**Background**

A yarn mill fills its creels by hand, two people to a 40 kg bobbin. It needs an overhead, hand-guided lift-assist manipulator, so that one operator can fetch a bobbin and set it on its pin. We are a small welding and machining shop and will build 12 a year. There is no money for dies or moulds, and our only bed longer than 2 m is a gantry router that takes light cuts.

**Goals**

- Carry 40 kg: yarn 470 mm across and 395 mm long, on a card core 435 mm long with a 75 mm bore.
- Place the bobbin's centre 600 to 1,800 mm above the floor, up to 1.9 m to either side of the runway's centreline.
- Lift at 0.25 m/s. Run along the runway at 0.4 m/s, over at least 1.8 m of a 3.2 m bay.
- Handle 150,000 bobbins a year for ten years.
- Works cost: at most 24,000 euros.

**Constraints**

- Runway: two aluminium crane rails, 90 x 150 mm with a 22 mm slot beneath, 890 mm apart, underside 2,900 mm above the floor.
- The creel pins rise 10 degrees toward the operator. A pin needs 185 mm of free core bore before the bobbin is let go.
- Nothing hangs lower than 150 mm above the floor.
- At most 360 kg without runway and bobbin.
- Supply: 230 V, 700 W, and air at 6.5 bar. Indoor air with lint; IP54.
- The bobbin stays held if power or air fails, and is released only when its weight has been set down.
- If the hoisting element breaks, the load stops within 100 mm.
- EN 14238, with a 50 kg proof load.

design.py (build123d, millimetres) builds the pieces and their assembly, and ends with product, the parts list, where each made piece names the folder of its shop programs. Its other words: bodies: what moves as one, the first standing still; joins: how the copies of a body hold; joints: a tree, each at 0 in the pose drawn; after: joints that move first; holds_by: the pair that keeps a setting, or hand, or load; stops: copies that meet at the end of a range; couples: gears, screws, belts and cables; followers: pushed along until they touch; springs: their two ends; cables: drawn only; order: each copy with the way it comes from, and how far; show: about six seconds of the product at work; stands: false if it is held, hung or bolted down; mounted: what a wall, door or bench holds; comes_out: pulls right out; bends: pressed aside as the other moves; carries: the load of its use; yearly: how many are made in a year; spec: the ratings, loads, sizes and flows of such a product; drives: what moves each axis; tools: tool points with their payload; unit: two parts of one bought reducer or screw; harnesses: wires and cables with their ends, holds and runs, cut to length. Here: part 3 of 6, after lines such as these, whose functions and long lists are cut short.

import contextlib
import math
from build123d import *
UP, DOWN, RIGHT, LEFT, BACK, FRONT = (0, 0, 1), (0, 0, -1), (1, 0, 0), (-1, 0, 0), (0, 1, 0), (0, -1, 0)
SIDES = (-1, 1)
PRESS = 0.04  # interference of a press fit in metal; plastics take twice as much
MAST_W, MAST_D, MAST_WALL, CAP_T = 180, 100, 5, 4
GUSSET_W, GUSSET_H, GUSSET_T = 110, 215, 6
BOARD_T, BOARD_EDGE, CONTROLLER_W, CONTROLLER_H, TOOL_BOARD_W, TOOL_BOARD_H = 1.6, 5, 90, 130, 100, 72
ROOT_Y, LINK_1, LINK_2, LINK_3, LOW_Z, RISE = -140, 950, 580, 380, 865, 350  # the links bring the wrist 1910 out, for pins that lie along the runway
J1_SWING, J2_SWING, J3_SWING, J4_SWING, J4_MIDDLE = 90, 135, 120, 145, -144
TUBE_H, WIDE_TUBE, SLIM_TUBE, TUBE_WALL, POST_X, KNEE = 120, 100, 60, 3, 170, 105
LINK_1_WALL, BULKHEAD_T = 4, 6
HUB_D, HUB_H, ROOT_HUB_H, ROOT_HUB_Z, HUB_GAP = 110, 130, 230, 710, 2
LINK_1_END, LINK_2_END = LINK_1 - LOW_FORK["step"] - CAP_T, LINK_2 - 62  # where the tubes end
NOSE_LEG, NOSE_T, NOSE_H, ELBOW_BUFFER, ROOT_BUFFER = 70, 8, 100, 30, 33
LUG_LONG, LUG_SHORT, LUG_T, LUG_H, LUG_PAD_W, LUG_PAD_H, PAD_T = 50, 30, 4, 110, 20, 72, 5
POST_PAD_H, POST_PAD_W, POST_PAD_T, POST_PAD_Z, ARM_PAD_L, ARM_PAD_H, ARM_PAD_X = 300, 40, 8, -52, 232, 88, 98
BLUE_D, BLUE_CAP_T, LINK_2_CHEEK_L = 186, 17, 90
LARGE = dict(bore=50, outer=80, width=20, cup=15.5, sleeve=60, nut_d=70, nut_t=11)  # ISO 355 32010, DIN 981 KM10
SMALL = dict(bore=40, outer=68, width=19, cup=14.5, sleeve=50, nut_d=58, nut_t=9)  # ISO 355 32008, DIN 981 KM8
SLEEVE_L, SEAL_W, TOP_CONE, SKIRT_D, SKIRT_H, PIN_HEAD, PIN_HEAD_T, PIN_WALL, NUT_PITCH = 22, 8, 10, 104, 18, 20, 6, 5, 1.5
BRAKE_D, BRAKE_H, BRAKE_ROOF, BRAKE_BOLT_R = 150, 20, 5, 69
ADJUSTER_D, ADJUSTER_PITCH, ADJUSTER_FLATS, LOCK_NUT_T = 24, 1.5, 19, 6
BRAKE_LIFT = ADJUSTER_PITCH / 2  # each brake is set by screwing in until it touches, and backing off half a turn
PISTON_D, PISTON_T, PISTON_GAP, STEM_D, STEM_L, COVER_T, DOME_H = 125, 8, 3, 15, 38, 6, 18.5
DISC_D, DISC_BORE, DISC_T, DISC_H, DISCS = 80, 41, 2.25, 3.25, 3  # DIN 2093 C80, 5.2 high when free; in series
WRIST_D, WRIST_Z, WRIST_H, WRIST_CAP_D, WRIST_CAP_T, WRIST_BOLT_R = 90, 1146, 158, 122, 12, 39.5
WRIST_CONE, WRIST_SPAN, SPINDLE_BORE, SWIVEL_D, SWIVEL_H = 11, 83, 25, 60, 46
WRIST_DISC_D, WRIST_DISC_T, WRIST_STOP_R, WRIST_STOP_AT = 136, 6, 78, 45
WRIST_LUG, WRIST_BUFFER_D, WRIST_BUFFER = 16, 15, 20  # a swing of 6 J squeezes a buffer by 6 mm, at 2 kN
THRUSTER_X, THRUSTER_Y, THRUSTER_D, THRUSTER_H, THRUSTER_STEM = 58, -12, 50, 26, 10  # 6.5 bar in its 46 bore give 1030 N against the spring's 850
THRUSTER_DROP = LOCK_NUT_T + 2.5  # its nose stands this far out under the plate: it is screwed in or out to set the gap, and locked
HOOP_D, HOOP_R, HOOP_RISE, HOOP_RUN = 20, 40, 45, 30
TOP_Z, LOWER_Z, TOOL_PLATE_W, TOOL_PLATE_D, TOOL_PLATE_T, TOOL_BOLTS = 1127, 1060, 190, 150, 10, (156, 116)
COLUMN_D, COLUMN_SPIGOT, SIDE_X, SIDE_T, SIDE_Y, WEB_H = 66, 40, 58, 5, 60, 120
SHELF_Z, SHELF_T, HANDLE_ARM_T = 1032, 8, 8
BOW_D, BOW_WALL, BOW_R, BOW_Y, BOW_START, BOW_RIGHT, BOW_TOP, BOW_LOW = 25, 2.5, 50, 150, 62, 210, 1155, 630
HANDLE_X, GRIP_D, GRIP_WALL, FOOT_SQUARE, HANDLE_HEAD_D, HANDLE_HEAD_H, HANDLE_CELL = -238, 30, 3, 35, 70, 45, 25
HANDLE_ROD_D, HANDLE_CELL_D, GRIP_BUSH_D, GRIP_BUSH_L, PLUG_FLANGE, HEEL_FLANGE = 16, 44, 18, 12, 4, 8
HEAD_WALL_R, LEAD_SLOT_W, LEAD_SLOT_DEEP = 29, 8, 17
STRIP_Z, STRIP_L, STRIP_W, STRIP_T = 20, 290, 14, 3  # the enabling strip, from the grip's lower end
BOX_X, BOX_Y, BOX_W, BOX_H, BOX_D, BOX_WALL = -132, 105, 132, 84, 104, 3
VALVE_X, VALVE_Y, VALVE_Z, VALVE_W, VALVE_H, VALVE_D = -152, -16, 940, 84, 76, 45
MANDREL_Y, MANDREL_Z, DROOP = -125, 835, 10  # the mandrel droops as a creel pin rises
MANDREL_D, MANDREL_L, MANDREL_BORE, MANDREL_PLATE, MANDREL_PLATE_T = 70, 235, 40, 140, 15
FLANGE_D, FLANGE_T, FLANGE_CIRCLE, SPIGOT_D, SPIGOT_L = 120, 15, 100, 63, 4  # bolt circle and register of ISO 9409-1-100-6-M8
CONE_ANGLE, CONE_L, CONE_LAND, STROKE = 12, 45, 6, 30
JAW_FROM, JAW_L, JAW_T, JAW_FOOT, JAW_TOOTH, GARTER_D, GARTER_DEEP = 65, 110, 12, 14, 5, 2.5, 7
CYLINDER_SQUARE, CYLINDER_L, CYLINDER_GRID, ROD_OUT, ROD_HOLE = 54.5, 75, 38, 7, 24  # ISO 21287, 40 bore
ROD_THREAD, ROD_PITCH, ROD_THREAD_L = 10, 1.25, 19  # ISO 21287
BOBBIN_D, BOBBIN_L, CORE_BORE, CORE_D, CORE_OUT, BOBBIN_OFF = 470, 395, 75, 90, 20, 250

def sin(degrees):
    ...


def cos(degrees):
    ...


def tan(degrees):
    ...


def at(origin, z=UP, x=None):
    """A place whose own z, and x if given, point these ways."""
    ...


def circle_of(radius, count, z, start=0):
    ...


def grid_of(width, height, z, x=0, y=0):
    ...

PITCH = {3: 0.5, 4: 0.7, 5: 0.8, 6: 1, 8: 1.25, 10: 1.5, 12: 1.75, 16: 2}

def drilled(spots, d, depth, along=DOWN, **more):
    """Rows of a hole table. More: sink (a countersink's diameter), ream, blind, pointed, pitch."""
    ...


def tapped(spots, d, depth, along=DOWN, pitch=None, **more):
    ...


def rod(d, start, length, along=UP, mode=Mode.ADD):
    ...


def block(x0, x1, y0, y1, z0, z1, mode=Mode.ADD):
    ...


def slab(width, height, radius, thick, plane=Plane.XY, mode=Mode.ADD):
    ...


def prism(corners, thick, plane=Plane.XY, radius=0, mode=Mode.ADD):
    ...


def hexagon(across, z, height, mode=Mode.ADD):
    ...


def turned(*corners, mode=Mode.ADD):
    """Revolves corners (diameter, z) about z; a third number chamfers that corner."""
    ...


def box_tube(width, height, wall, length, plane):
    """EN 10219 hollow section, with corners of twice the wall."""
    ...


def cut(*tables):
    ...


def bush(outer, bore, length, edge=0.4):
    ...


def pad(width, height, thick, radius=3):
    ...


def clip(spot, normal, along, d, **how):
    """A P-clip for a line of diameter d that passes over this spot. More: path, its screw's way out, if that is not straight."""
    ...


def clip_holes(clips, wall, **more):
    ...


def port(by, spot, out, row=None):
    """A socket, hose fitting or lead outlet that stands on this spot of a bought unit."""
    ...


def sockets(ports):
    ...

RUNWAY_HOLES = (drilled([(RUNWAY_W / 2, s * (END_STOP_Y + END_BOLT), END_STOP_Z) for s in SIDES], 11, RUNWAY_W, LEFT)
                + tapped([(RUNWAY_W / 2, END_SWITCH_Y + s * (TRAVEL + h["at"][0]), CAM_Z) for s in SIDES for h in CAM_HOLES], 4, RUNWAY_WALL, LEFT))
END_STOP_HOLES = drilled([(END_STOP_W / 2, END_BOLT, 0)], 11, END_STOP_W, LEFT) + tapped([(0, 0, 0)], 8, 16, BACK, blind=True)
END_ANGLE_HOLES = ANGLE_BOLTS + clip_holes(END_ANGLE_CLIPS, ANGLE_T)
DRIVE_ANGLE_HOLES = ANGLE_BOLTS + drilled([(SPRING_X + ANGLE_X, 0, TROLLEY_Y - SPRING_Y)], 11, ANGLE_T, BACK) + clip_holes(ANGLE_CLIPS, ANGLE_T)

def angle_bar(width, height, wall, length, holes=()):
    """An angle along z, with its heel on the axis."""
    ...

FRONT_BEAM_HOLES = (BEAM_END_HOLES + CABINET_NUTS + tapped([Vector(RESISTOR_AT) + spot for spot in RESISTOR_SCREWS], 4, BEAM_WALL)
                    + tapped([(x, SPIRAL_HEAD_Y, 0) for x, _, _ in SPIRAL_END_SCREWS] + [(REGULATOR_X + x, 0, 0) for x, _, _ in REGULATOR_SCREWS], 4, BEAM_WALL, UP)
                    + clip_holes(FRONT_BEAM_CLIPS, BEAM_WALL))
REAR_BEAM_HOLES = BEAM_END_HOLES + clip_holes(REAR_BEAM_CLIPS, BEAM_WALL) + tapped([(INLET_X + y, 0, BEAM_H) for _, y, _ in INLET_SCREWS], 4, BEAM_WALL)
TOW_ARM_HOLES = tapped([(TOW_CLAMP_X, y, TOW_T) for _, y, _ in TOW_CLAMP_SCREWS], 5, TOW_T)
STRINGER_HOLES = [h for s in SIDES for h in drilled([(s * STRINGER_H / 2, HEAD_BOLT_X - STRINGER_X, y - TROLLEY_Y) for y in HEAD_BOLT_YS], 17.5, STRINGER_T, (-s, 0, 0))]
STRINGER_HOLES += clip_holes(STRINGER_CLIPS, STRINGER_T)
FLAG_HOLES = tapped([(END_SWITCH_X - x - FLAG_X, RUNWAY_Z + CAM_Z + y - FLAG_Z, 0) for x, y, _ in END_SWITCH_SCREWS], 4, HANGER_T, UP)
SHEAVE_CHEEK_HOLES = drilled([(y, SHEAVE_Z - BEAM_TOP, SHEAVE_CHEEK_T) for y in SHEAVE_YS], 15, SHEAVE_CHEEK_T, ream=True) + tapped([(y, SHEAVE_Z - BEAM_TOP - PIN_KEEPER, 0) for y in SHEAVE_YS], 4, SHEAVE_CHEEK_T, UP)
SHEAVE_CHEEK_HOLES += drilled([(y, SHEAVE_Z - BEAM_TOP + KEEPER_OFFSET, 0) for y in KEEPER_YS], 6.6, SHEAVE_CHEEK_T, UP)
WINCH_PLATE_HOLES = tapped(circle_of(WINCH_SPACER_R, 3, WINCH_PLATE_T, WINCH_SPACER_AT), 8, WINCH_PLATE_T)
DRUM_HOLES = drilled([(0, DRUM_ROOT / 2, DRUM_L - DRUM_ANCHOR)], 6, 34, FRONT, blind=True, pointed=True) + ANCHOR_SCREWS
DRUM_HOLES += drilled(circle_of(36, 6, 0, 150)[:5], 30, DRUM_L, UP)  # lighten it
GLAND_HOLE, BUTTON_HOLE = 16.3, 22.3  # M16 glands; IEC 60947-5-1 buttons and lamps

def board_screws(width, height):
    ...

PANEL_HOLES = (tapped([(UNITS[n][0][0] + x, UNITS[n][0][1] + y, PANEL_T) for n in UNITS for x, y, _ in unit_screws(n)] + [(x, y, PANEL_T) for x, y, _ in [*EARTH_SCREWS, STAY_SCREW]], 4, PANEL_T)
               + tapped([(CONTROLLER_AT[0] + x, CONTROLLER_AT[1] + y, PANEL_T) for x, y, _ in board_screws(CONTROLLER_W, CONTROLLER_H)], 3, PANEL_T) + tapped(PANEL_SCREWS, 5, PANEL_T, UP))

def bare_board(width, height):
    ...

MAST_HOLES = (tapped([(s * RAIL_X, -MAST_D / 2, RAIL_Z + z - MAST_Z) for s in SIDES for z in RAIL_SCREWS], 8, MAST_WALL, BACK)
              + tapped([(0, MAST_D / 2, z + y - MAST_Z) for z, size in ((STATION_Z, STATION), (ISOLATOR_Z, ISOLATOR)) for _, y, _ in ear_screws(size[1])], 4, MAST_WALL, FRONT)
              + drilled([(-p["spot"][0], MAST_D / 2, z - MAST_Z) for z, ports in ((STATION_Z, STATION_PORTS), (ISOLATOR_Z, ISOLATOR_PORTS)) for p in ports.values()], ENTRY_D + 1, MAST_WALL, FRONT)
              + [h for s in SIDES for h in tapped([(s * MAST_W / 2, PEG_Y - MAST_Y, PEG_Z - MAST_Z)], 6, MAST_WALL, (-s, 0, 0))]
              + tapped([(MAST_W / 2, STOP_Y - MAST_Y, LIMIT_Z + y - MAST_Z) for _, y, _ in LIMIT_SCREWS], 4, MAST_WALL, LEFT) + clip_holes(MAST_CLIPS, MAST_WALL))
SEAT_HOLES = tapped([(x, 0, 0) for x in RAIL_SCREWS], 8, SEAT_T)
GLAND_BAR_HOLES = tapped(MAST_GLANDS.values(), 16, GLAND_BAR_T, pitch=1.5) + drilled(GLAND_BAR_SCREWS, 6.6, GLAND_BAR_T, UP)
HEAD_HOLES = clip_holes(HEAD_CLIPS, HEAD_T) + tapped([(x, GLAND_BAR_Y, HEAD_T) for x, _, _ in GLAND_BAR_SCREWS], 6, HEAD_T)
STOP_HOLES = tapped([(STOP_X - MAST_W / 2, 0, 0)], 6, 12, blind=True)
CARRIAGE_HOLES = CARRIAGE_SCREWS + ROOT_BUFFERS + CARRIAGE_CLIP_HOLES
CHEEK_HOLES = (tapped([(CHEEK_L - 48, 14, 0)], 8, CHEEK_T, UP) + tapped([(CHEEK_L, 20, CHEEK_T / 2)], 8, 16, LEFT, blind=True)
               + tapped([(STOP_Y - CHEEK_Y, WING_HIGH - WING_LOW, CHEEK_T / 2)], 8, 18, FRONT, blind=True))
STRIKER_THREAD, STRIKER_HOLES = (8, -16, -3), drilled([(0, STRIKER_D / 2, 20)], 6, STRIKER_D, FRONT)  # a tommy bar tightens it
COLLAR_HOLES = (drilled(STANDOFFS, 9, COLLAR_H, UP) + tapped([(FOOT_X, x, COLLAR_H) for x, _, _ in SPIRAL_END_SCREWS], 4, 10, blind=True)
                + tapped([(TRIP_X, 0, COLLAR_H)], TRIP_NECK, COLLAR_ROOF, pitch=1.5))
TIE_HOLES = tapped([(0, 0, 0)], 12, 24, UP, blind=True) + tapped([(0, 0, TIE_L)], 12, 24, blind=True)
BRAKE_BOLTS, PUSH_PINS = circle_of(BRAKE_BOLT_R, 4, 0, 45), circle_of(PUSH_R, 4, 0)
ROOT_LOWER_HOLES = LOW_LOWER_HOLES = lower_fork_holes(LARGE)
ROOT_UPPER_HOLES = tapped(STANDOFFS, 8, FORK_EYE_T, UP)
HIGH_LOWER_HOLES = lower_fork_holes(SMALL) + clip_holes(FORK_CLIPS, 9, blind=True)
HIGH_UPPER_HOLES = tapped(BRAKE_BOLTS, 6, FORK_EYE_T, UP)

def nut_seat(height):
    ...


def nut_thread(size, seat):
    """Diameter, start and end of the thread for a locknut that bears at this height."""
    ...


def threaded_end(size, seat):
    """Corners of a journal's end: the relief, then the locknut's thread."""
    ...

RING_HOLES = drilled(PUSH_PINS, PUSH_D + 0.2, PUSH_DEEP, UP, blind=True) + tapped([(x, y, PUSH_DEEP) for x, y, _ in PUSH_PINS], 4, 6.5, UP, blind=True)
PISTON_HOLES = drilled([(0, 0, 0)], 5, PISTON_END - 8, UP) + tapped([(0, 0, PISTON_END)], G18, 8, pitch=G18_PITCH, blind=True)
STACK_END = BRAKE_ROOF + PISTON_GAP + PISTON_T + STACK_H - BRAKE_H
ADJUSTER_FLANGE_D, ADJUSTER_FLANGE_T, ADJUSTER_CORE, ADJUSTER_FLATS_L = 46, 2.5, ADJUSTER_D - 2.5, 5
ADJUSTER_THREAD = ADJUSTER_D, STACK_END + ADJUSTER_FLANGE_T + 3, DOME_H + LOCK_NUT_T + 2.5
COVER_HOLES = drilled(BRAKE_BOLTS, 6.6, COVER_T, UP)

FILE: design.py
COVER_ROOM = STACK_END + ADJUSTER_FLANGE_T + 1.25
COVER_THREAD = tapped([(0, 0, DOME_H)], ADJUSTER_D, DOME_H - COVER_ROOM, pitch=ADJUSTER_PITCH)


def cover_blank():
    with BuildPart() as part:
        turned((0, COVER_ROOM), (ADJUSTER_FLANGE_D + 2, COVER_ROOM), (DISC_D + 4, STACK_END + 1), (DISC_D + 4, -2, 0.5), (PISTON_D - 0.1, -2, 0.4), (PISTON_D - 0.1, 0), (BRAKE_D, 0, 0.5),
               (BRAKE_D, COVER_T, 1), (PISTON_D, COVER_T), (46, DOME_H), (0, DOME_H))
    return part.part


def make_brake_cover():
    with BuildPart() as part:
        add(cover_blank())
        cut(COVER_HOLES, COVER_THREAD)
    return part.part


BLUE_CAP_HOLES = drilled([(x, y, BLUE_CAP_T) for x, y, _ in BRAKE_BOLTS], 6.6, BLUE_CAP_T, sink=13.44)


def make_blue_cap():
    with BuildPart() as part:
        turned((0, 12), (120, 12), (120, 0, 0.5), (BLUE_D, 0, 2.5), (BLUE_D, BLUE_CAP_T, 2.5), (0, BLUE_CAP_T))
        cut(BLUE_CAP_HOLES)
    return part.part


# ---------------------------------------------------------------- links; each tube's origin is its link's root axis, at half the tube's height

def cope_start(hub_d, width, wall=TUBE_WALL):
    """Where a tube's side walls meet its hub."""
    return math.sqrt((hub_d / 2) ** 2 - (width / 2 - wall) ** 2)


HALF = TUBE_H / 2
LINK_1_CLIPS = {"top": clip((150, 22, HALF), UP, RIGHT, 10), "side": clip((420, WIDE_TUBE / 2, 25), BACK, RIGHT, 10), "end": clip((LINK_1 - 250, WIDE_TUBE / 2, -30), BACK, (cos(45), 0, -sin(45)), 10),
                "hose root": clip((300, 34, -HALF), DOWN, LEFT, 6), "hose end": clip((LINK_1 - 280, 34, -HALF), DOWN, LEFT, 6)}
LINK_1_HOLES = clip_holes(LINK_1_CLIPS, LINK_1_WALL)


def make_link_1_tube():
    start = cope_start(HUB_D, WIDE_TUBE, LINK_1_WALL)
    with BuildPart() as part:
        box_tube(WIDE_TUBE, TUBE_H, LINK_1_WALL, LINK_1_END - start, Plane.YZ.offset(start))
        Cylinder(HUB_D / 2, TUBE_H, mode=Mode.SUBTRACT)
        cut(LINK_1_HOLES)
    return part.part


def make_link_1_cap():
    """Both forks are welded across its edges."""
    return pad(WIDE_TUBE, TUBE_H, CAP_T, 2 * LINK_1_WALL)


def bulkhead(width, wall, thick):
    """Dressed to fit between a tube's side walls"""
    return pad(width - 2 * wall, TUBE_H - 2 * wall - 0.6, thick, 12)


def make_link_1_bulkhead():
    """One stands where the root buffers strike. The other, welded to all four walls under the forks' tails, leads their pull into the side walls."""
    return bulkhead(WIDE_TUBE, LINK_1_WALL, BULKHEAD_T)


def make_link_2_bulkhead():
    """Stands where the elbow's buffers strike."""
    return bulkhead(SLIM_TUBE, TUBE_WALL, CAP_T)


def make_link_gusset():
    with BuildPart() as part:
        prism([(0, 0), (0, -80), (10, -80), (150, -8), (150, 0)], GUSSET_T)
    return part.part


NOSE_HOLES = tapped([(48, 0, 0)], 8, NOSE_T, BACK) + tapped([(0, 48, 0)], 8, NOSE_T, RIGHT)


def make_nose():
    return angle_bar(NOSE_LEG, NOSE_LEG, NOSE_T, NOSE_H, NOSE_HOLES)


def mitre(x, z, side):
    """Cuts a tube of link 2 along the 45 degree line through (x, z), on the upper right side (1) or the lower left (-1)."""
    prism([(x - TUBE_H, z + TUBE_H), (x + TUBE_H, z - TUBE_H), (x + side * TUBE_H, z + side * TUBE_H)], 2 * SLIM_TUBE, Plane.XZ.offset(-SLIM_TUBE), mode=Mode.SUBTRACT)


STUB_HOLES = drilled([(68, -SLIM_TUBE / 2, 45)], 6, TUBE_WALL, BACK)  # vents the closed length as it is welded


def make_link_2_stub():
    start = cope_start(HUB_D, SLIM_TUBE)
    with BuildPart() as part:
        box_tube(SLIM_TUBE, TUBE_H, TUBE_WALL, POST_X + HALF - start, Plane.YZ.offset(start))
        Cylinder(HUB_D / 2, TUBE_H, mode=Mode.SUBTRACT)
        mitre(POST_X, 0, 1)
        cut(STUB_HOLES)
    return part.part


POST_CLIPS = {"hose low": clip((168, -SLIM_TUBE / 2, 25), FRONT, UP, 6), "hose high": clip((160, -SLIM_TUBE / 2, 232), FRONT, DOWN, 6),
              "low": clip((165, SLIM_TUBE / 2, 45), BACK, UP, 10), "high": clip((165, SLIM_TUBE / 2, 260), BACK, UP, 10)}
POST_SEAMS = -HALF, KNEE, RISE - KNEE, RISE + HALF  # two mitred knees, and between them the length that sets the rise
LOWER_KNEE_HOLES, POST_HOLES, UPPER_KNEE_HOLES = ([h for h in clip_holes(POST_CLIPS, TUBE_WALL) if low < h["at"][2] < high] for low, high in zip(POST_SEAMS, POST_SEAMS[1:]))


def post_length(low, high, holes):
    with BuildPart() as part:
        box_tube(TUBE_H, SLIM_TUBE, TUBE_WALL, high - low, Plane(at((POST_X, 0, low))))
        mitre(POST_X, 0, -1)
        mitre(POST_X, RISE, 1)
        cut(holes)
    return part.part


def make_link_2_lower_knee():
    return post_length(*POST_SEAMS[:2], LOWER_KNEE_HOLES)


def make_link_2_post():
    return post_length(*POST_SEAMS[1:3], POST_HOLES)


def make_link_2_upper_knee():
    return post_length(*POST_SEAMS[2:], UPPER_KNEE_HOLES)


def make_link_2_beam():
    with BuildPart() as part:
        box_tube(SLIM_TUBE, TUBE_H, TUBE_WALL, LINK_2_END - POST_X + HALF, Plane.YZ.offset(POST_X - HALF))
        mitre(POST_X, 0, -1)
    return part.part


def make_link_2_cheek():
    """Backs the beam's side between the tails of the forks."""
    return pad(LINK_2_CHEEK_L, TUBE_H - 4 * TUBE_WALL, TUBE_WALL)


def make_link_2_cap():
    return pad(SLIM_TUBE - 2, TUBE_H - 2, CAP_T, 5)


LUG_PAD_SUNK = 1.5  # the screws lie below the face that link 3 meets
LUG_PAD_HOLES = drilled([(0, s * 27, PAD_T) for s in SIDES], 4.5, PAD_T, sink=8.96 + 2 * LUG_PAD_SUNK)
LUG_HOLES = tapped([(0, LUG_SHORT / 2, h["at"][1]) for h in LUG_PAD_HOLES], 4, LUG_T, RIGHT)


def make_stop_lug():
    return angle_bar(LUG_LONG, LUG_SHORT, LUG_T, LUG_H, LUG_HOLES)


def make_lug_pad():
    with BuildPart() as part:
        slab(LUG_PAD_W, LUG_PAD_H, 2, PAD_T)
        cut(LUG_PAD_HOLES)
    return part.part


def make_post_face_pad():
    return pad(SLIM_TUBE + 2 * POST_PAD_T, POST_PAD_H, POST_PAD_T)


def make_post_side_pad():
    return pad(POST_PAD_W, POST_PAD_H, POST_PAD_T)


LINK_3_CLIPS = {"hose": clip((172, -16, -HALF), DOWN, RIGHT, 6), "root": clip((150, SLIM_TUBE / 2, -25), BACK, (cos(60), 0, sin(60)), 10), "end": clip((240, SLIM_TUBE / 2, 35), BACK, RIGHT, 10)}
LINK_3_VENT = tapped([(195, 0, HALF)], 5, TUBE_WALL)  # a screw closes it after welding
LINK_3_HOLES = clip_holes(LINK_3_CLIPS, TUBE_WALL) + LINK_3_VENT


def make_link_3_tube():
    start = cope_start(HUB_D, SLIM_TUBE)
    with BuildPart() as part:
        box_tube(SLIM_TUBE, TUBE_H, TUBE_WALL, LINK_3 - cope_start(WRIST_D, SLIM_TUBE) - start, Plane.YZ.offset(start))
        Cylinder(HUB_D / 2, TUBE_H, mode=Mode.SUBTRACT)
        rod(WRIST_D, (LINK_3, 0, -HALF), TUBE_H, mode=Mode.SUBTRACT)
        cut(LINK_3_HOLES)
    return part.part


def make_arm_pad():
    return pad(ARM_PAD_L, ARM_PAD_H, PAD_T)


def bent_tube(corners, d, wall, radius):
    with BuildPart() as part:
        with BuildLine() as path:
            FilletPolyline(*corners, radius=radius)
        with BuildSketch(Plane(corners[0], z_dir=Vector(corners[1]) - Vector(corners[0]))):
            Circle(d / 2)
            Circle(d / 2 - wall, mode=Mode.SUBTRACT)
        sweep(path=path.line)
    return part.part


HOOP_CORNERS = [(0, 0, 0), (0, 0, HOOP_RISE + HOOP_R), (HOOP_R + HOOP_RUN, 0, HOOP_RISE + HOOP_R)]


def make_guard_hoop():
    """Stands over the lines where they enter the wrist."""
    return bent_tube(HOOP_CORNERS, HOOP_D, BOW_WALL, HOOP_R)


# ---------------------------------------------------------------- wrist

WRIST_BOLTS = circle_of(WRIST_BOLT_R, 4, 0, 45)
WRIST_SEATS = WRIST_CONE + SMALL["width"], WRIST_CONE + WRIST_SPAN - SMALL["width"]
WINDOW_AT, WINDOW_Z = 100, WRIST_H - 24  # where the lines go in
WINDOW_D, WRIST_RELIEF, STATOR_COLLAR, STATOR_CORD, STATOR_GROOVE = 25, 69.5, 9, 3, 3.5  # the bore is relieved, so that the O-ring passes the window unharmed
NIPPLE_HOLE = tapped([(WRIST_D / 2, 0, 106)], 6, 12, LEFT)  # opens under the rotary union, over the upper bearing
WRIST_HUB_HOLES = (tapped(WRIST_BOLTS, 5, 11, UP, blind=True) + tapped([(x, y, WRIST_H) for x, y, _ in WRIST_BOLTS], 5, 11, blind=True) + NIPPLE_HOLE
                   + drilled(circle_of(WRIST_D / 2, 1, WINDOW_Z, WINDOW_AT), WINDOW_D, 15, (-cos(WINDOW_AT), -sin(WINDOW_AT), 0)))

def make_wrist_hub():
    seat, (low, high), relief = SMALL["outer"] - PRESS, WRIST_SEATS, WINDOW_Z - WINDOW_D / 2 - 1
    with BuildPart() as part:
        turned((seat, 0, 1), (WRIST_D, 0, 0.5), (WRIST_D, WRIST_H, 0.5), (WRIST_RELIEF, WRIST_H, 0.5), (WRIST_RELIEF, relief), (seat, relief - 0.9), (seat, high), (seat - 8, high), (seat - 8, low), (seat, low))
        cut(WRIST_HUB_HOLES)
    return part.part


def make_grease_nipple():
    with BuildPart() as part:
        turned((0, -5.5), (6, -5.5, 0.5), (6, 0), (4.5, 3), (4.5, 6), (6.5, 7.5), (4, 10.5), (0, 10.5))
        hexagon(7, 0, 3)
    return part.part


SWIVEL_HOLES = tapped([(s * 18, 0, 0) for s in SIDES], 5, 10)
WRIST_CAP_HOLES = drilled([(x, y, WRIST_CAP_T) for x, y, _ in WRIST_BOLTS], 5.5, WRIST_CAP_T) + drilled([(*h["at"][:2], WRIST_CAP_T) for h in SWIVEL_HOLES], 5.5, WRIST_CAP_T + 2)


def make_wrist_cap():
    with BuildPart() as part:
        turned((0, -2), (WRIST_RELIEF - 0.2, -2, 0.5), (WRIST_RELIEF - 0.2, 0), (WRIST_CAP_D, 0, 1), (WRIST_CAP_D, WRIST_CAP_T, 1), (0, WRIST_CAP_T))
        cut(WRIST_CAP_HOLES)
    return part.part


SWIVEL_PORTS = {name: dict(by=by, mouth=circle_of(SWIVEL_D / 2, 1, WINDOW_Z - WRIST_H + 2 + z, WINDOW_AT)[0], out=(cos(WINDOW_AT), sin(WINDOW_AT), 0), row=None) for name, by, z in (("air", "fitting", -5), ("bus", "lead", 5))}
SPINDLE_TOP = nut_thread(SMALL, WRIST_CONE + WRIST_SPAN)[2]
ROTOR_END = SPINDLE_TOP - WRIST_H + 2 - 12
ROTOR_PORTS = {name: dict(by=by, mouth=(x, 0, ROTOR_END), out=DOWN, row=None) for name, by, x in (("air", "fitting", -5), ("bus", "lead", 5))}


def make_swivel_stator():
    """The O-ring in its collar shuts the bearings' chamber from above."""
    collar, groove, top = SMALL["outer"] - 0.3, SMALL["outer"] - 1.6 * STATOR_CORD, STATOR_COLLAR - SWIVEL_H
    upper, lower = (top - STATOR_COLLAR / 2 - s * STATOR_GROOVE / 2 for s in SIDES)
    with BuildPart() as part:
        turned((0, 0), (SWIVEL_D, 0, 1), (SWIVEL_D, top), (collar, top, 0.5), (collar, upper), (groove, upper), (groove, lower), (collar, lower), (collar, -SWIVEL_H, 1), (30.1, -SWIVEL_H), (30.1, -12), (0, -12))
        cut(SWIVEL_HOLES)
    return part.part


def make_grommet():
    """Shuts the window; it is slit to each hole, and closes round the hose and the cable as it is pushed in."""
    with BuildPart() as part:
        turned((0, -1), (WINDOW_D - 4, -1), (WINDOW_D - 4, -10), (WINDOW_D + 1, -10, 1), (WINDOW_D + 1, 0), (WINDOW_D + 4, 0), (WINDOW_D + 4, 2, 1), (0, 2))
        cut(drilled([(-5, 0, 2)], 6, 12), drilled([(5, 0, 2)], 5.4, 12))
    return part.part


DRIVE_PIN_R, DRIVE_PIN_DEEP = 15.5, 8
SPINDLE_HOLES = drilled([(DRIVE_PIN_R, 0, SPINDLE_TOP)], 3, DRIVE_PIN_DEEP + 2, ream=True, blind=True)


def make_swivel_rotor():
    """It slips into the spindle, whose pin turns it by the notch in its flange."""
    flange = ROTOR_END + 12.5
    with BuildPart() as part:
        turned((0, -12), (30, -12), (30, flange + 4), (38, flange + 4), (38, flange), (SPINDLE_BORE - 0.3, flange), (SPINDLE_BORE - 0.3, ROTOR_END, 1), (0, ROTOR_END))
        block(DRIVE_PIN_R - 2, DRIVE_PIN_R + 5, -1.55, 1.55, flange, flange + 4, Mode.SUBTRACT)
    return part.part


WRIST_DISC_HOLES = drilled(WRIST_BOLTS, 5.5, WRIST_DISC_T, UP, sink=11.2)


def make_wrist_disc():
    """The wrist's brake disc; the tool's two buffers meet the edges of its lobe."""
    middle, half, head, reach = WRIST_STOP_AT + 90 + J4_MIDDLE + 180, 180 - J4_SWING, WRIST_LUG / 2 + WRIST_BUFFER, WRIST_STOP_R + 8
    with BuildPart() as part:
        with BuildSketch():
            with Locations(Rot(0, 0, middle)):
                Polygon((head / sin(half), 0), (2 * reach, -(2 * reach - head / sin(half)) * tan(half)), (2 * reach, (2 * reach - head / sin(half)) * tan(half)), align=None)
            Circle(reach, mode=Mode.INTERSECT)
            Circle(WRIST_DISC_D / 2)
            Circle(SMALL["sleeve"] / 2 + 2, mode=Mode.SUBTRACT)
        extrude(amount=WRIST_DISC_T)
        cut(WRIST_DISC_HOLES)
    return part.part


def make_spindle():
    """Its origin is the wrist hub's lower end; the thick part is the column between the tool's two plates."""
    foot, shoulder, runner = LOWER_Z + TOOL_PLATE_T - WRIST_Z, TOP_Z - WRIST_Z, SMALL["sleeve"] - 0.04
    with BuildPart() as part:
        turned((SPINDLE_BORE, foot - 7, 1), (COLUMN_SPIGOT, foot - 7, 1), (COLUMN_SPIGOT, foot), (COLUMN_D, foot, 1), (COLUMN_D, shoulder, 0.5), (runner, shoulder), (runner, WRIST_CONE, 1),
               (SMALL["bore"] - 0.02, WRIST_CONE), *threaded_end(SMALL, WRIST_CONE + WRIST_SPAN), (SPINDLE_BORE, SPINDLE_TOP, 0.5))
        cut(SPINDLE_HOLES)
    return part.part


THRUSTERS = [(s * THRUSTER_X, THRUSTER_Y, 0) for s in SIDES]
TOP_PLATE_HOLES = tapped(THRUSTERS, ADJUSTER_D, TOOL_PLATE_T, UP, ADJUSTER_PITCH)
THRUSTER_PORTS = {"air": port("fitting", (0, -6, -THRUSTER_DROP - THRUSTER_H - 8), FRONT)}


def tool_plate(bore, holes=()):
    with BuildPart() as part:
        slab(TOOL_PLATE_W, TOOL_PLATE_D, 14, TOOL_PLATE_T)
        cut(drilled([(0, 0, 0)], bore + 0.2, TOOL_PLATE_T, UP), drilled(grid_of(*TOOL_BOLTS, 0), 11, TOOL_PLATE_T, UP), holes)
    return part.part


def make_top_plate():
    return tool_plate(SMALL["sleeve"], TOP_PLATE_HOLES)


def make_lower_plate():
    return tool_plate(COLUMN_SPIGOT)


WRIST_LUG_HOLES = tapped([(0, -WRIST_LUG / 2, WRIST_LUG / 2)], 4, WRIST_LUG, BACK)


def make_wrist_lug():
    with BuildPart() as part:
        block(-WRIST_LUG / 2, WRIST_LUG / 2, -WRIST_LUG / 2, WRIST_LUG / 2, 0, WRIST_LUG)
        cut(WRIST_LUG_HOLES)
    return part.part


def make_wrist_buffer():
    with BuildPart() as part:
        turned((0, -7), (4, -7, 0.4), (4, 0), (WRIST_BUFFER_D, 0), (WRIST_BUFFER_D, WRIST_BUFFER, 0.4), (0, WRIST_BUFFER))
    return part.part


def make_tool_spacer():
    return bush(18, 11, TOP_Z - LOWER_Z - TOOL_PLATE_T)


def make_thruster():
    """Of its 2 mm stroke, what the gap leaves is for wear. The elbow swivels."""
    foot = -THRUSTER_DROP - THRUSTER_H
    with BuildPart() as part:
        turned((0, foot), (THRUSTER_D, foot, 3), (THRUSTER_D, -THRUSTER_DROP, 1), (ADJUSTER_D, -THRUSTER_DROP), (ADJUSTER_D, TOOL_PLATE_T, 1), (16.1, TOOL_PLATE_T), (16.1, 4),
               (THRUSTER_STEM + 0.1, 4), (THRUSTER_STEM + 0.1, -10 - BRAKE_LIFT), (0, -10 - BRAKE_LIFT))
        block(-6, 6, -6, 6, foot - 15, foot)
        sockets(THRUSTER_PORTS)
    return part.part


def make_thruster_pad():
    with BuildPart() as part:
        turned((0, -10), (THRUSTER_STEM, -10), (THRUSTER_STEM, 6), (16, 6), (16, WRIST_Z - WRIST_DISC_T - TOP_Z, 0.5), (0, WRIST_Z - WRIST_DISC_T - TOP_Z))
    return part.part


# ---------------------------------------------------------------- tool; the mandrel points to its -y

MANDREL_IN_TOOL = at((0, MANDREL_Y, MANDREL_Z), (0, -cos(DROOP), -sin(DROOP)))


def make_side_plate():
    top, low = ((MANDREL_IN_TOOL * Pos(0, s * (MANDREL_PLATE / 2 - 8), -MANDREL_PLATE_T)).position for s in (1, -1))
    with BuildPart() as part:
        prism([(SIDE_Y, 0), (-SIDE_Y, 0), (-SIDE_Y, -WEB_H - 5), (top.Y, top.Z - LOWER_Z), (low.Y, low.Z - LOWER_Z), (-40, low.Z - LOWER_Z), (SIDE_Y, -150)], SIDE_T, radius=3)
        prism([(-28, -125), (28, -125), (28, -145), (-45, -245), (-80, -190)], SIDE_T, radius=10, mode=Mode.SUBTRACT)  # lightens it
    return part.part


MANIFOLD_X, MANIFOLD_Z, MANIFOLD_T, MANIFOLD_SCREWS = -36, 1026, 20, [(s * 11, s * 11, 0) for s in SIDES]
MANIFOLD_PORTS = {"arm": port("fitting", (-16, 0, 13), LEFT), "right": port("fitting", (16, 0, 13), RIGHT), "left": port("fitting", (0, 0, MANIFOLD_T), UP), "valve": port("fitting", (0, -16, 13), FRONT)}
WEB_HOLES = tapped([(MANIFOLD_X + x, MANIFOLD_Z - LOWER_Z + y, SIDE_T) for x, y, _ in MANIFOLD_SCREWS], 4, SIDE_T)


def make_front_web():
    with BuildPart() as part:
        block(-SIDE_X, SIDE_X, -WEB_H, 0, 0, SIDE_T)
        cut(WEB_HOLES)
    return part.part


def make_manifold():
    with BuildPart() as part:
        slab(32, 32, 3, MANIFOLD_T)
        sockets(MANIFOLD_PORTS)
        cut(drilled(MANIFOLD_SCREWS, 4.5, MANIFOLD_T, UP), drilled([(-16, 0, 13)], 4.5, 32, RIGHT), drilled([(0, -16, 13)], 4, 16, BACK), drilled([(0, 0, MANIFOLD_T)], 3.5, 7))
    return part.part


ARM_SCREWS = [(x, y, 0) for x in (-40, 10) for y in (100, 140)]
SHELF_HOLES = tapped(ARM_SCREWS, 6, SHELF_T, UP)


def make_shelf():
    with BuildPart() as part:
        prism([(-SIDE_X, 25), (SIDE_X, 25), (SIDE_X, 80), (BOW_START + 26, 115), (BOW_START + 26, BOW_Y + 26), (-SIDE_X, BOW_Y + 26)], SHELF_T, radius=4)
        cut(SHELF_HOLES, drilled([(BOW_START, BOW_Y, 0)], BOW_D + 0.2, SHELF_T, UP))
    return part.part


BOW_CORNERS = [(x - BOW_START, 0, z - SHELF_Z) for x, z in ((BOW_START, SHELF_Z - 8), (BOW_START, BOW_TOP), (BOW_RIGHT, BOW_TOP), (BOW_RIGHT, BOW_LOW), (HANDLE_X + FOOT_SQUARE / 2, BOW_LOW))]


def make_bow():
    return bent_tube(BOW_CORNERS, BOW_D, BOW_WALL, BOW_R)


FOOT_HOLES = drilled([(0, 0, FOOT_SQUARE / 2)], 12, FOOT_SQUARE, ream=True)


def make_handle_foot():
    with BuildPart() as part:
        slab(FOOT_SQUARE, FOOT_SQUARE, 3, FOOT_SQUARE, Plane.YZ.offset(-FOOT_SQUARE / 2))
        cut(FOOT_HOLES)
    return part.part


VALVE_HOLES = tapped([(s * 30, -20, 0) for s in SIDES], 4, 8, UP)
VALVE_PORTS = {"supply": port("fitting", (-24, 24, VALVE_D), UP), "brakes": port("fitting", (VALVE_W / 2, 14, 18), RIGHT), "grip": port("fitting", (-24, -22, VALVE_D), UP),
               "release": port("fitting", (-4, -22, VALVE_D), UP), "coils": port("M8 6", (VALVE_W / 2, 26, 34), RIGHT)}


def make_valve_plate():
    with BuildPart() as part:
        prism([(-VALVE_W / 2 - 10, -49), (-SIDE_X - SIDE_T - VALVE_X, -49), (-SIDE_X - SIDE_T - VALVE_X, 17), (-VALVE_W / 2 - 10, 17)], CAP_T, radius=2)
        cut(drilled([h["at"] for h in VALVE_HOLES], 4.5, CAP_T, UP))
    return part.part


def make_valve_block():
    with BuildPart() as part:
        slab(VALVE_W, VALVE_H, 6, VALVE_D)
        sockets(VALVE_PORTS)
        cut(VALVE_HOLES)
    return part.part


HEAD_SCREWS, BOX_SCREWS = circle_of(HEAD_WALL_R, 3, 0, 60), grid_of(80, 40, 0, BOX_X, BOX_Y + 55)
CELL_TOP_SCREWS, CELL_LOW_SCREWS = circle_of(17, 3, 0, 60), circle_of(19, 3, 0)
HANDLE_ARM_HOLES = (drilled([(HANDLE_X, BOW_Y, HANDLE_ARM_T)], 9, HANDLE_ARM_T, sink=17.92) + drilled(ARM_SCREWS, 6.6, HANDLE_ARM_T, UP)
                    + drilled([(HANDLE_X + x, BOW_Y + y, 0) for x, y, _ in HEAD_SCREWS + CELL_TOP_SCREWS] + BOX_SCREWS, 4.5, HANDLE_ARM_T, UP))


def make_handle_arm():
    with BuildPart() as part:
        prism([(25, 85), (25, 160), (-70, 195), (-190, 195), (HANDLE_X, BOW_Y + 20), (HANDLE_X, BOW_Y - 25), (-100, BOW_Y - 25), (-55, 85)], HANDLE_ARM_T, radius=6)
        rod(80, (HANDLE_X, BOW_Y, 0), HANDLE_ARM_T)
        cut(HANDLE_ARM_HOLES)
    return part.part


HANDLE_HEAD_HOLES = tapped(HEAD_SCREWS, 4, 10, blind=True)
HANDLE_CELL_HOLES = tapped(CELL_TOP_SCREWS, 4, 10) + tapped([(x, y, -HANDLE_CELL) for x, y, _ in CELL_LOW_SCREWS], 3, 8, UP)
HANDLE_CELL_PORTS = {"out": dict(by="lead", mouth=(0, -HANDLE_CELL_D / 2, -HANDLE_CELL / 2), out=FRONT, row=None)}
GRIP_TOP, GRIP_LOW = SHELF_Z + SHELF_T - HANDLE_CELL - PLUG_FLANGE, BOW_LOW + FOOT_SQUARE / 2 + HEEL_FLANGE + 2
GRIP_PLUG_HOLES = drilled(CELL_LOW_SCREWS, 3.4, PLUG_FLANGE, UP)
HANDLE_ROD_L, HANDLE_ROD_HOLES = SHELF_Z + SHELF_T - GRIP_LOW + HEEL_FLANGE, tapped([(0, 0, 0)], 8, 16, blind=True)


def make_handle_head():
    with BuildPart() as part:
        turned((GRIP_D + 1, -HANDLE_HEAD_H, 0.5), (HANDLE_HEAD_D, -HANDLE_HEAD_H, 4), (HANDLE_HEAD_D, 0, 0.5), (46, 0, 0.5), (46, 8 - HANDLE_HEAD_H), (GRIP_D + 1, 8 - HANDLE_HEAD_H))
        block(-LEAD_SLOT_W / 2, LEAD_SLOT_W / 2, -HANDLE_HEAD_D, 0, -LEAD_SLOT_DEEP, 0, Mode.SUBTRACT)  # the cell's lead drops into it
        cut(HANDLE_HEAD_HOLES)
    return part.part


STRIP_PORTS = {"out": port("lead", (0, -GRIP_D / 2 - STRIP_T + 1, STRIP_L - 7), FRONT)}


def make_enabling_strip():
    """Lies under the fingers. Their squeeze closes its two contacts; a cut lead, a lost supply or one open contact stops the lift."""
    with BuildPart() as part:
        with BuildSketch():
            Circle(GRIP_D / 2 + STRIP_T)
            Circle(GRIP_D / 2, mode=Mode.SUBTRACT)
            Rectangle(STRIP_W, GRIP_D, align=(Align.CENTER, Align.MAX), mode=Mode.INTERSECT)
        extrude(amount=STRIP_L)
        sockets(STRIP_PORTS)
    return part.part


def make_handle_rod():
    """Takes the hand's side push. The grip slides on it and hangs from the ring cell, which so feels only up and down."""
    with BuildPart() as part:
        turned((0, -HANDLE_ROD_L - 20), (11.9, -HANDLE_ROD_L - 20, 1), (11.9, -HANDLE_ROD_L), (HANDLE_ROD_D, -HANDLE_ROD_L, 1), (HANDLE_ROD_D, 0, 0.4), (0, 0))
        cut(HANDLE_ROD_HOLES)
    return part.part


def make_handle_cell():
    with BuildPart() as part:
        turned((HANDLE_ROD_D + 1, -HANDLE_CELL), (HANDLE_CELL_D, -HANDLE_CELL, 0.4), (HANDLE_CELL_D, 0, 0.4), (HANDLE_ROD_D + 1, 0))
        cut(HANDLE_CELL_HOLES)
    return part.part


def make_grip():
    with BuildPart() as part:
        turned((GRIP_D - 2 * GRIP_WALL, 0), (GRIP_D, 0), (GRIP_D, GRIP_TOP - GRIP_LOW), (GRIP_D - 2 * GRIP_WALL, GRIP_TOP - GRIP_LOW))
    return part.part


def make_grip_plug():
    seat = GRIP_D - 2 * GRIP_WALL - 0.2
    with BuildPart() as part:
        turned((GRIP_BUSH_D, -16, 0.4), (seat, -16, 1), (seat, 0), (HANDLE_CELL_D, 0, 0.4), (HANDLE_CELL_D, PLUG_FLANGE, 0.4), (GRIP_BUSH_D, PLUG_FLANGE, 0.4))
        cut(GRIP_PLUG_HOLES)
    return part.part


def make_grip_heel():
    seat = GRIP_D - 2 * GRIP_WALL - 0.2
    with BuildPart() as part:
        turned((GRIP_BUSH_D, -HEEL_FLANGE, 0.4), (40, -HEEL_FLANGE, 1), (40, 0, 2), (seat, 0), (seat, 16, 1), (GRIP_BUSH_D, 16, 0.4))
    return part.part


# The control box's own z runs from its floor to its lid, its y is up.
LID_SCREWS = grid_of(BOX_W - 12, BOX_H - 12, BOX_D)
BOX_FOOT = 8
BOX_INSERTS = [(BOX_X - x, BOX_H / 2 + BOX_FOOT, y - BOX_Y) for x, y, _ in BOX_SCREWS]
BOX_GLANDS = {name: (x, -BOX_H / 2, 76) for name, x in (("bus", -42), ("valves", -14), ("presence", 14), ("handle", 42))}
BUTTONS = {"stop": (-34, 6, 0), "grip": (6, 6, 0), "travel": (38, 6, 0)}
BOARD_BOSS, INSERT_D, INSERT_L = 24, 5, 6
LID_GASKET_T, LID_GAP, LID_COLLAR = 3, 2, 8  # the lid seats on four collars, with its foam squeezed by a third


def make_control_box():
    with BuildPart() as part:
        slab(BOX_W, BOX_H, 6, BOX_D)
        fillet(part.edges().group_by(Axis.Z)[0], 3)
        slab(BOX_W - 2 * BOX_WALL, BOX_H - 2 * BOX_WALL, 3, BOX_D, Plane.XY.offset(BOX_WALL), Mode.SUBTRACT)
        for x, y, _ in LID_SCREWS:
            rod(10, (x, y, BOX_WALL), BOX_D - BOX_WALL)
        for x, y, _ in board_screws(TOOL_BOARD_W, TOOL_BOARD_H):
            rod(8, (x, y, BOX_WALL), BOARD_BOSS - BOX_WALL)
            rod(4, (x, y, BOARD_BOSS), 6, DOWN, Mode.SUBTRACT)
        block(-BOX_W, BOX_W, -BOX_H, BOX_H, BOX_D - LID_GAP, BOX_D, Mode.SUBTRACT)
        for spot in LID_SCREWS:
            rod(LID_COLLAR, spot, LID_GAP, DOWN)
        for spot in BOX_INSERTS:
            rod(12, spot, BOX_FOOT + 1, FRONT)
        cut(drilled(LID_SCREWS, INSERT_D, 9), drilled(BOX_INSERTS, INSERT_D, 9, FRONT), drilled(BOX_GLANDS.values(), GLAND_HOLE, BOX_WALL, BACK))
    return part.part


def make_box_lid():
    with BuildPart() as part:
        slab(BOX_W, BOX_H, 6, BOX_WALL)
        cut(drilled([(x, y, 0) for x, y, _ in LID_SCREWS], 4.5, BOX_WALL, UP), drilled(BUTTONS.values(), BUTTON_HOLE, BOX_WALL, UP))
    return part.part


def make_lid_gasket():
    with BuildPart() as part:
        slab(BOX_W, BOX_H, 6, LID_GASKET_T)
        slab(BOX_W - 22, BOX_H - 22, 6, LID_GASKET_T, mode=Mode.SUBTRACT)
        cut(drilled([(x, y, 0) for x, y, _ in LID_SCREWS], LID_COLLAR, LID_GASKET_T, UP))
    return part.part


def make_insert(d, length):
    with BuildPart() as part:
        turned((d, -length), (d + 1, -length), (d + 1, 0), (d, 0))
    return part.part


def make_tool_board():
    return bare_board(TOOL_BOARD_W, TOOL_BOARD_H)


BUTTON_PORTS = {"out": dict(by="solder", mouth=(0, 0, -28), out=DOWN, row=RIGHT)}


def make_stop_button():
    with BuildPart() as part:
        turned((0, -28), (22, -28, 1), (22, 0), (29.5, 0), (29.5, 11, 1), (18, 11), (18, 18), (40, 18, 1), (40, 34, 6), (0, 34))
    return part.part


def make_push_button():
    """Two keys in one bezel: grip and release, or forth and back."""
    with BuildPart() as part:
        turned((0, -28), (22, -28, 1), (22, 0), (0, 0))
        slab(29, 54, 12, 9)
        for s in SIDES:
            slab(23, 22, 9, 2, Plane(at((0, s * 13, 7))), Mode.SUBTRACT)
    return part.part


# ---------------------------------------------------------------- mandrel; its own z runs from the tool flange to the nose

FLANGE_BOLTS, CYLINDER_BOLTS = circle_of(FLANGE_CIRCLE / 2, 6, 0, 30), grid_of(CYLINDER_GRID, CYLINDER_GRID, 0)
MANDREL_PLATE_HOLES = tapped(FLANGE_BOLTS, 8, MANDREL_PLATE_T, UP) + tapped(CYLINDER_BOLTS, 5, MANDREL_PLATE_T - SPIGOT_L, UP)
MANDREL_HOLES = drilled([(x, y, FLANGE_T) for x, y, _ in FLANGE_BOLTS], 9, FLANGE_T, sink=17.92)
SPREAD = 2.05  # how far the jaws stand out when their edges meet the core
PUSHED = SPREAD / tan(CONE_ANGLE)
JAW_FEET = JAW_FROM, JAW_FROM + JAW_L - JAW_FOOT
OILER_D, OILER_L, OILER_AT = 6, 7, 45
OILER_HOLES = drilled([circle_of(MANDREL_D / 2, 1, z + JAW_FOOT / 2, OILER_AT)[0] for z in JAW_FEET], OILER_D, (MANDREL_D - MANDREL_BORE) / 2 + 1, (-cos(OILER_AT), -sin(OILER_AT), 0), ream=True)  # one over each cone
CONE_D, JAW_MIDDLE, SLOT_PLAY, SLOT_R = MANDREL_BORE - 0.25, JAW_FROM + JAW_L / 2, 0.3, 2.5
GARTERS, GARTER_GROOVE = (JAW_MIDDLE - 25, JAW_MIDDLE + 25), 4
GARTER_NOTCH = (-1, 0), (-1, GARTER_DEEP), (1, GARTER_DEEP), (1, 0)


def make_mandrel_plate():
    with BuildPart() as part:
        slab(MANDREL_PLATE, MANDREL_PLATE, 6, MANDREL_PLATE_T)
        cut(drilled([(0, 0, MANDREL_PLATE_T)], SPIGOT_D, SPIGOT_L, sink=SPIGOT_D + 1), drilled([(0, 0, 0)], ROD_HOLE, MANDREL_PLATE_T, UP), MANDREL_PLATE_HOLES)
    return part.part


def make_mandrel():
    grooves = [(MANDREL_D - 2 * deep, z + s * GARTER_GROOVE / 2) for z in GARTERS for s, deep in GARTER_NOTCH]
    with BuildPart() as part:
        turned((MANDREL_BORE, 0.5 - SPIGOT_L, 1), (SPIGOT_D - 0.05, 0.5 - SPIGOT_L, 0.5), (SPIGOT_D - 0.05, 0), (FLANGE_D, 0, 0.5), (FLANGE_D, FLANGE_T, 1), (MANDREL_D, FLANGE_T), *grooves,
               (MANDREL_D, MANDREL_L - 24), (MANDREL_D - 18, MANDREL_L), (MANDREL_BORE, MANDREL_L, 1))
        for k in range(4):
            with BuildSketch(Plane(at((0, 0, JAW_MIDDLE), (cos(90 * k), sin(90 * k), 0), UP))):
                Rectangle(JAW_L + SLOT_PLAY, JAW_T + SLOT_PLAY)
                with GridLocations(JAW_L + SLOT_PLAY - 2 * SLOT_R, JAW_T + SLOT_PLAY, 2, 2):
                    Circle(SLOT_R)  # reliefs for the jaw's square corners
            extrude(amount=MANDREL_D, mode=Mode.SUBTRACT)
        cut(MANDREL_HOLES, OILER_HOLES)
    return part.part


def make_flush_nipple():
    with BuildPart() as part:
        turned((0, -OILER_L), (OILER_D + PRESS, -OILER_L, 0.5), (OILER_D + PRESS, 0), (4.5, 0), (2, -1.5), (0, -1.5))
    return part.part


CONE_NECK = CONE_D - 2 * CONE_L * tan(CONE_ANGLE)
CONE_HOLES = tapped([(0, 0, ROD_OUT - MANDREL_PLATE_T)], ROD_THREAD, ROD_THREAD_L + 3, UP, ROD_PITCH, blind=True)


def make_twin_cone():
    """Drawn where it lies with the cylinder's rod in."""
    neck, corners = CONE_NECK, []
    for foot in JAW_FEET:
        start = foot + JAW_FOOT - CONE_L
        corners += [(neck, start - CONE_LAND), (CONE_D, start - CONE_LAND), (CONE_D, start), (neck, start + CONE_L)]
    with BuildPart() as part:
        turned((0, ROD_OUT - MANDREL_PLATE_T), (neck, ROD_OUT - MANDREL_PLATE_T, 0.5), *corners, (neck, corners[-1][1] + 3, 0.5), (0, corners[-1][1] + 3))
        cut(CONE_HOLES)
    return part.part


JAW_ARCH, JAW_NICK, JAW_FLUTE = MANDREL_BORE / 2 + 1, 1, 4
JAW_NICKS = [x + JAW_TOOTH / 2 for x in range(JAW_FROM, JAW_FROM + JAW_L, JAW_TOOTH) if x not in GARTERS and x + JAW_TOOTH not in GARTERS]


def jaw_outline():
    """x runs along the mandrel and y outward; drawn closed."""
    top, toe, (a, b) = MANDREL_D / 2, CONE_NECK / 2, JAW_FEET
    heel = toe + JAW_FOOT * tan(CONE_ANGLE)
    with BuildSketch() as sketch:
        Polygon((a, heel), (a + JAW_FOOT, toe), (a + JAW_FOOT, JAW_ARCH), (b, JAW_ARCH), (b, heel), (b + JAW_FOOT, toe), (a + JAW_L, top), (a, top), align=None)
        fillet(sketch.vertices().filter_by_position(Axis.Y, JAW_ARCH, JAW_ARCH), 3.5)
    return sketch.sketch


def make_jaw():
    top, seat = MANDREL_D / 2, (MANDREL_D + GARTER_GROOVE) / 2 - GARTER_DEEP
    with BuildPart() as part:
        extrude(jaw_outline(), amount=JAW_T)
        cut(drilled([(x, top - JAW_NICK + JAW_FLUTE / 2, 0) for x in JAW_NICKS], JAW_FLUTE, JAW_T, UP), drilled([(x, seat, 0) for x in GARTERS], GARTER_GROOVE, JAW_T, UP))
        for x in GARTERS:
            block(x - GARTER_GROOVE / 2, x + GARTER_GROOVE / 2, seat, top, 0, JAW_T, Mode.SUBTRACT)
    return part.part


def make_garter_spring():
    """The envelope of its coils; the two ends are screwed together once it lies in the groove."""
    with BuildPart() as part:
        with Locations(Rot(0, 0, 45)):
            Torus(math.hypot(MANDREL_D / 2 + SPREAD - GARTER_DEEP, JAW_T / 2) + GARTER_D / 2 - 0.2, GARTER_D / 2, major_angle=358, align=None)
    return part.part


CYLINDER_PORTS = {"push": port("fitting", (0, CYLINDER_SQUARE / 2, 9), BACK), "pull": port("fitting", (0, CYLINDER_SQUARE / 2, CYLINDER_L - 20), BACK)}


def make_cylinder():
    with BuildPart() as part:
        slab(CYLINDER_SQUARE, CYLINDER_SQUARE, 5, CYLINDER_L)
        sockets(CYLINDER_PORTS)
        cut(drilled(CYLINDER_BOLTS, 5.1, CYLINDER_L, UP), drilled([(0, 0, CYLINDER_L)], 12.1, 20), drilled([(0, 0, 16)], 40, STROKE + 12, UP))
    return part.part


def make_cylinder_rod():
    top = CYLINDER_L + ROD_OUT
    with BuildPart() as part:
        turned((0, 16), (39.9, 16), (39.9, 28), (12, 28), (12, top), (ROD_THREAD, top), (ROD_THREAD, top + ROD_THREAD_L, 0.6), (0, top + ROD_THREAD_L))
    return part.part


def make_bobbin_core():
    return bush(CORE_D, CORE_BORE, BOBBIN_L + 2 * CORE_OUT, 1)


def make_bobbin_yarn():
    with BuildPart() as part:
        turned((CORE_D, CORE_OUT), (BOBBIN_D, CORE_OUT), (BOBBIN_D, CORE_OUT + BOBBIN_L), (CORE_D, CORE_OUT + BOBBIN_L))
        fillet(part.edges().filter_by(GeomType.CIRCLE).group_by(SortBy.RADIUS)[-1], 10)
    return part.part


# ---------------------------------------------------------------- the list of pieces

STEEL, MILD, ALUMINIUM, ALLOY, TURNING, SHEET = "structural steel S355", "mild steel S235", "aluminium 6061-T6", "alloy steel 42CrMo4", "free-cutting steel 11SMnPb30", "steel DC01"
GREEN, YELLOW, BLUE, GREY, BLACK, ZINC = "#12a050 paint", "#e4ea3c paint", "#2b86dc paint", "#c4c6c8 paint", "#18181a paint", "zinc steel"
PIECES = {}


def female(holes):
    return [{"male": False, "d": h["d"], "pitch": h["pitch"], "from": h["at"], "to": tuple(Vector(h["at"]) + Vector(h["along"]) * h["depth"])} for h in holes if "pitch" in h]


def male(d, start, end, pitch=None):
    return [{"male": True, "d": d, "pitch": pitch or PITCH[d], "from": (0, 0, start), "to": (0, 0, end)}]


def made(material, finish, pieces):
    """Pieces are names, or (name, planned threads)."""
    for piece in pieces:
        name, threads = (piece, []) if isinstance(piece, str) else piece
        PIECES[name] = {"folder": name.lower().replace(" ", "_"), "material": material, "finish": finish, **({"threads": threads} if threads else {})}


def bought(what, *parts, **more):
    """The parts of one unit: (name, material, finish, grams[, threads])."""
    for name, material, finish, grams, *threads in parts:
        PIECES[name] = {"bought": what, "material": material, "finish": finish, "grams": grams, **({"threads": threads[0]} if threads else {}), **more}


made(STEEL, GREEN, [("End angle", female(END_ANGLE_HOLES)), ("Drive angle", female(DRIVE_ANGLE_HOLES)), ("Front beam", female(FRONT_BEAM_HOLES)), ("Rear beam", female(REAR_BEAM_HOLES)),
                    ("Stringer", female(STRINGER_HOLES)), "Doubler", "Hanger", "Drop guard", ("Tow arm", female(TOW_ARM_HOLES)),
                    ("Flag", female(FLAG_HOLES)), ("Sheave cheek", female(SHEAVE_CHEEK_HOLES)), ("Winch plate", female(WINCH_PLATE_HOLES)), "Pivot sleeve", ("Mast tube", female(MAST_HOLES)),
                    ("Rail seat", female(SEAT_HOLES)), "Mast cap", ("Head plate", female(HEAD_HOLES)), "Gusset", ("Stop block", female(STOP_HOLES))])

made(STEEL, YELLOW, [("Carriage plate", female(CARRIAGE_HOLES)), ("Carriage cheek", female(CHEEK_HOLES)), "Lift plate", "Standoff", ("Root lower fork", female(ROOT_LOWER_HOLES)),
                     ("Root upper fork", female(ROOT_UPPER_HOLES)), ("Low lower fork", female(LOW_LOWER_HOLES)), "Low upper fork", ("High lower fork", female(HIGH_LOWER_HOLES)),
                     ("High upper fork", female(HIGH_UPPER_HOLES)), "Root hub", "Low hub", "High hub", ("Wrist hub", female(WRIST_HUB_HOLES)), ("Link 1 tube", female(LINK_1_HOLES)), "Link 1 cap", "Link gusset",
                     "Link 1 bulkhead", "Link 2 bulkhead", "Link 2 stub", ("Link 2 lower knee", female(LOWER_KNEE_HOLES)), ("Link 2 post", female(POST_HOLES)), ("Link 2 upper knee", female(UPPER_KNEE_HOLES)),
                     "Link 2 beam", "Link 2 cap", "Link 2 cheek", ("Stop lug", female(LUG_HOLES)), ("Link 3 tube", female(LINK_3_HOLES)), ("Nose", female(NOSE_HOLES)), ("Wrist lug", female(WRIST_LUG_HOLES)),
                     ("Spindle", male(*nut_thread(SMALL, WRIST_CONE + WRIST_SPAN), NUT_PITCH)), ("Top plate", female(TOP_PLATE_HOLES)), "Lower plate", "Side plate", ("Front web", female(WEB_HOLES)),
                     ("Shelf", female(SHELF_HOLES)), "Bow", "Handle foot", "Valve plate", ("Mandrel plate", female(MANDREL_PLATE_HOLES))])
made(MILD, YELLOW, ["Guard hoop"])
made(STEEL, ZINC, ["Cradle cheek", "Cradle base", ("Pressure ring", female(RING_HOLES)), "End cam"])
made(STEEL, "blackened steel", ["Wrist disc", ("Drum", female(DRUM_HOLES))])
made(TURNING, ZINC, ["Sheave spacer", "Rope keeper", "Drum collar", "Drum washer", "Spring seat", "Peg", "Tool spacer", "Trip flange"])
made(TURNING, "blackened steel", [("Striker", male(*STRIKER_THREAD))])
made(ALLOY, "steel", [("Root pin", male(*nut_thread(LARGE, nut_seat(ROOT_HUB_H)), NUT_PITCH)), ("Low pin", male(*nut_thread(LARGE, nut_seat(HUB_H)), NUT_PITCH)),
                      ("High pin", male(*nut_thread(SMALL, nut_seat(HUB_H)), NUT_PITCH)), "Large sleeve", "Small sleeve", "Large foot sleeve", "Small foot sleeve",
                      "Push pin", "Sheave pin", ("Twin cone", female(CONE_HOLES)), "Jaw"])
made(ALLOY, "blackened steel", [("Tie rod", female(TIE_HOLES)), ("Handle rod", female(HANDLE_ROD_HOLES)), ("Brake adjuster", male(*ADJUSTER_THREAD, ADJUSTER_PITCH))])
made(ALUMINIUM, "aluminium", [("End stop", female(END_STOP_HOLES)), "Winch spacer", "Bearing plate", ("Gland bar", female(GLAND_BAR_HOLES)), ("Mounting panel", female(PANEL_HOLES)), "Mandrel"])
made(ALUMINIUM, "dark grey anodised", ["Brake body", ("Brake piston", female(PISTON_HOLES))])
made(ALUMINIUM, "black anodised", [("Brake cover", female(COVER_THREAD)), ("Collar", female(COLLAR_HOLES)), "Handle arm", ("Handle head", female(HANDLE_HEAD_HOLES)), "Grip", "Grip plug", "Grip heel", "Box lid"])
made(ALUMINIUM, BLUE, ["Blue brake body", "Blue cap"])
made(ALUMINIUM, YELLOW, ["Wrist cap"])
made(SHEET, GREY, ["Cabinet shell", "Cabinet side", "Cabinet door"])
made("acetal (POM)", "white plastic", ["Sheave", "Nut cover"])
made("spring steel", "blackened steel", ["Wheel spring", "Trip spring"])
made("foam", "#8a7c74 foam", ["Post face pad", "Post side pad", "Arm pad"])
made("foam", "black foam", ["Door gasket", "Lid gasket"])
made("rubber NR", "#74622c rubber", ["Lug pad"])
made("PA12", "#e4ea3c plastic", ["Cell cover"])
made("PA12", "black plastic", ["Control box"])
made("FR4", "green", ["Controller board", "Tool board"])

bought("aluminium crane rail 150 x 90, 3200 long", ("Runway rail", "aluminium", "aluminium", 26000, female(RUNWAY_HOLES)))
bought("crane rail trolley 500 kg with polyamide wheels, counter rollers and side guide rollers", ("Wheel set", "aluminium", "aluminium", 1240))  # 3.4 kN down and 1.1 kN up at full reach
bought("crane rail trolley 500 kg with polyamide wheels and counter rollers", ("Floating wheel set", "aluminium", "aluminium", 1200))
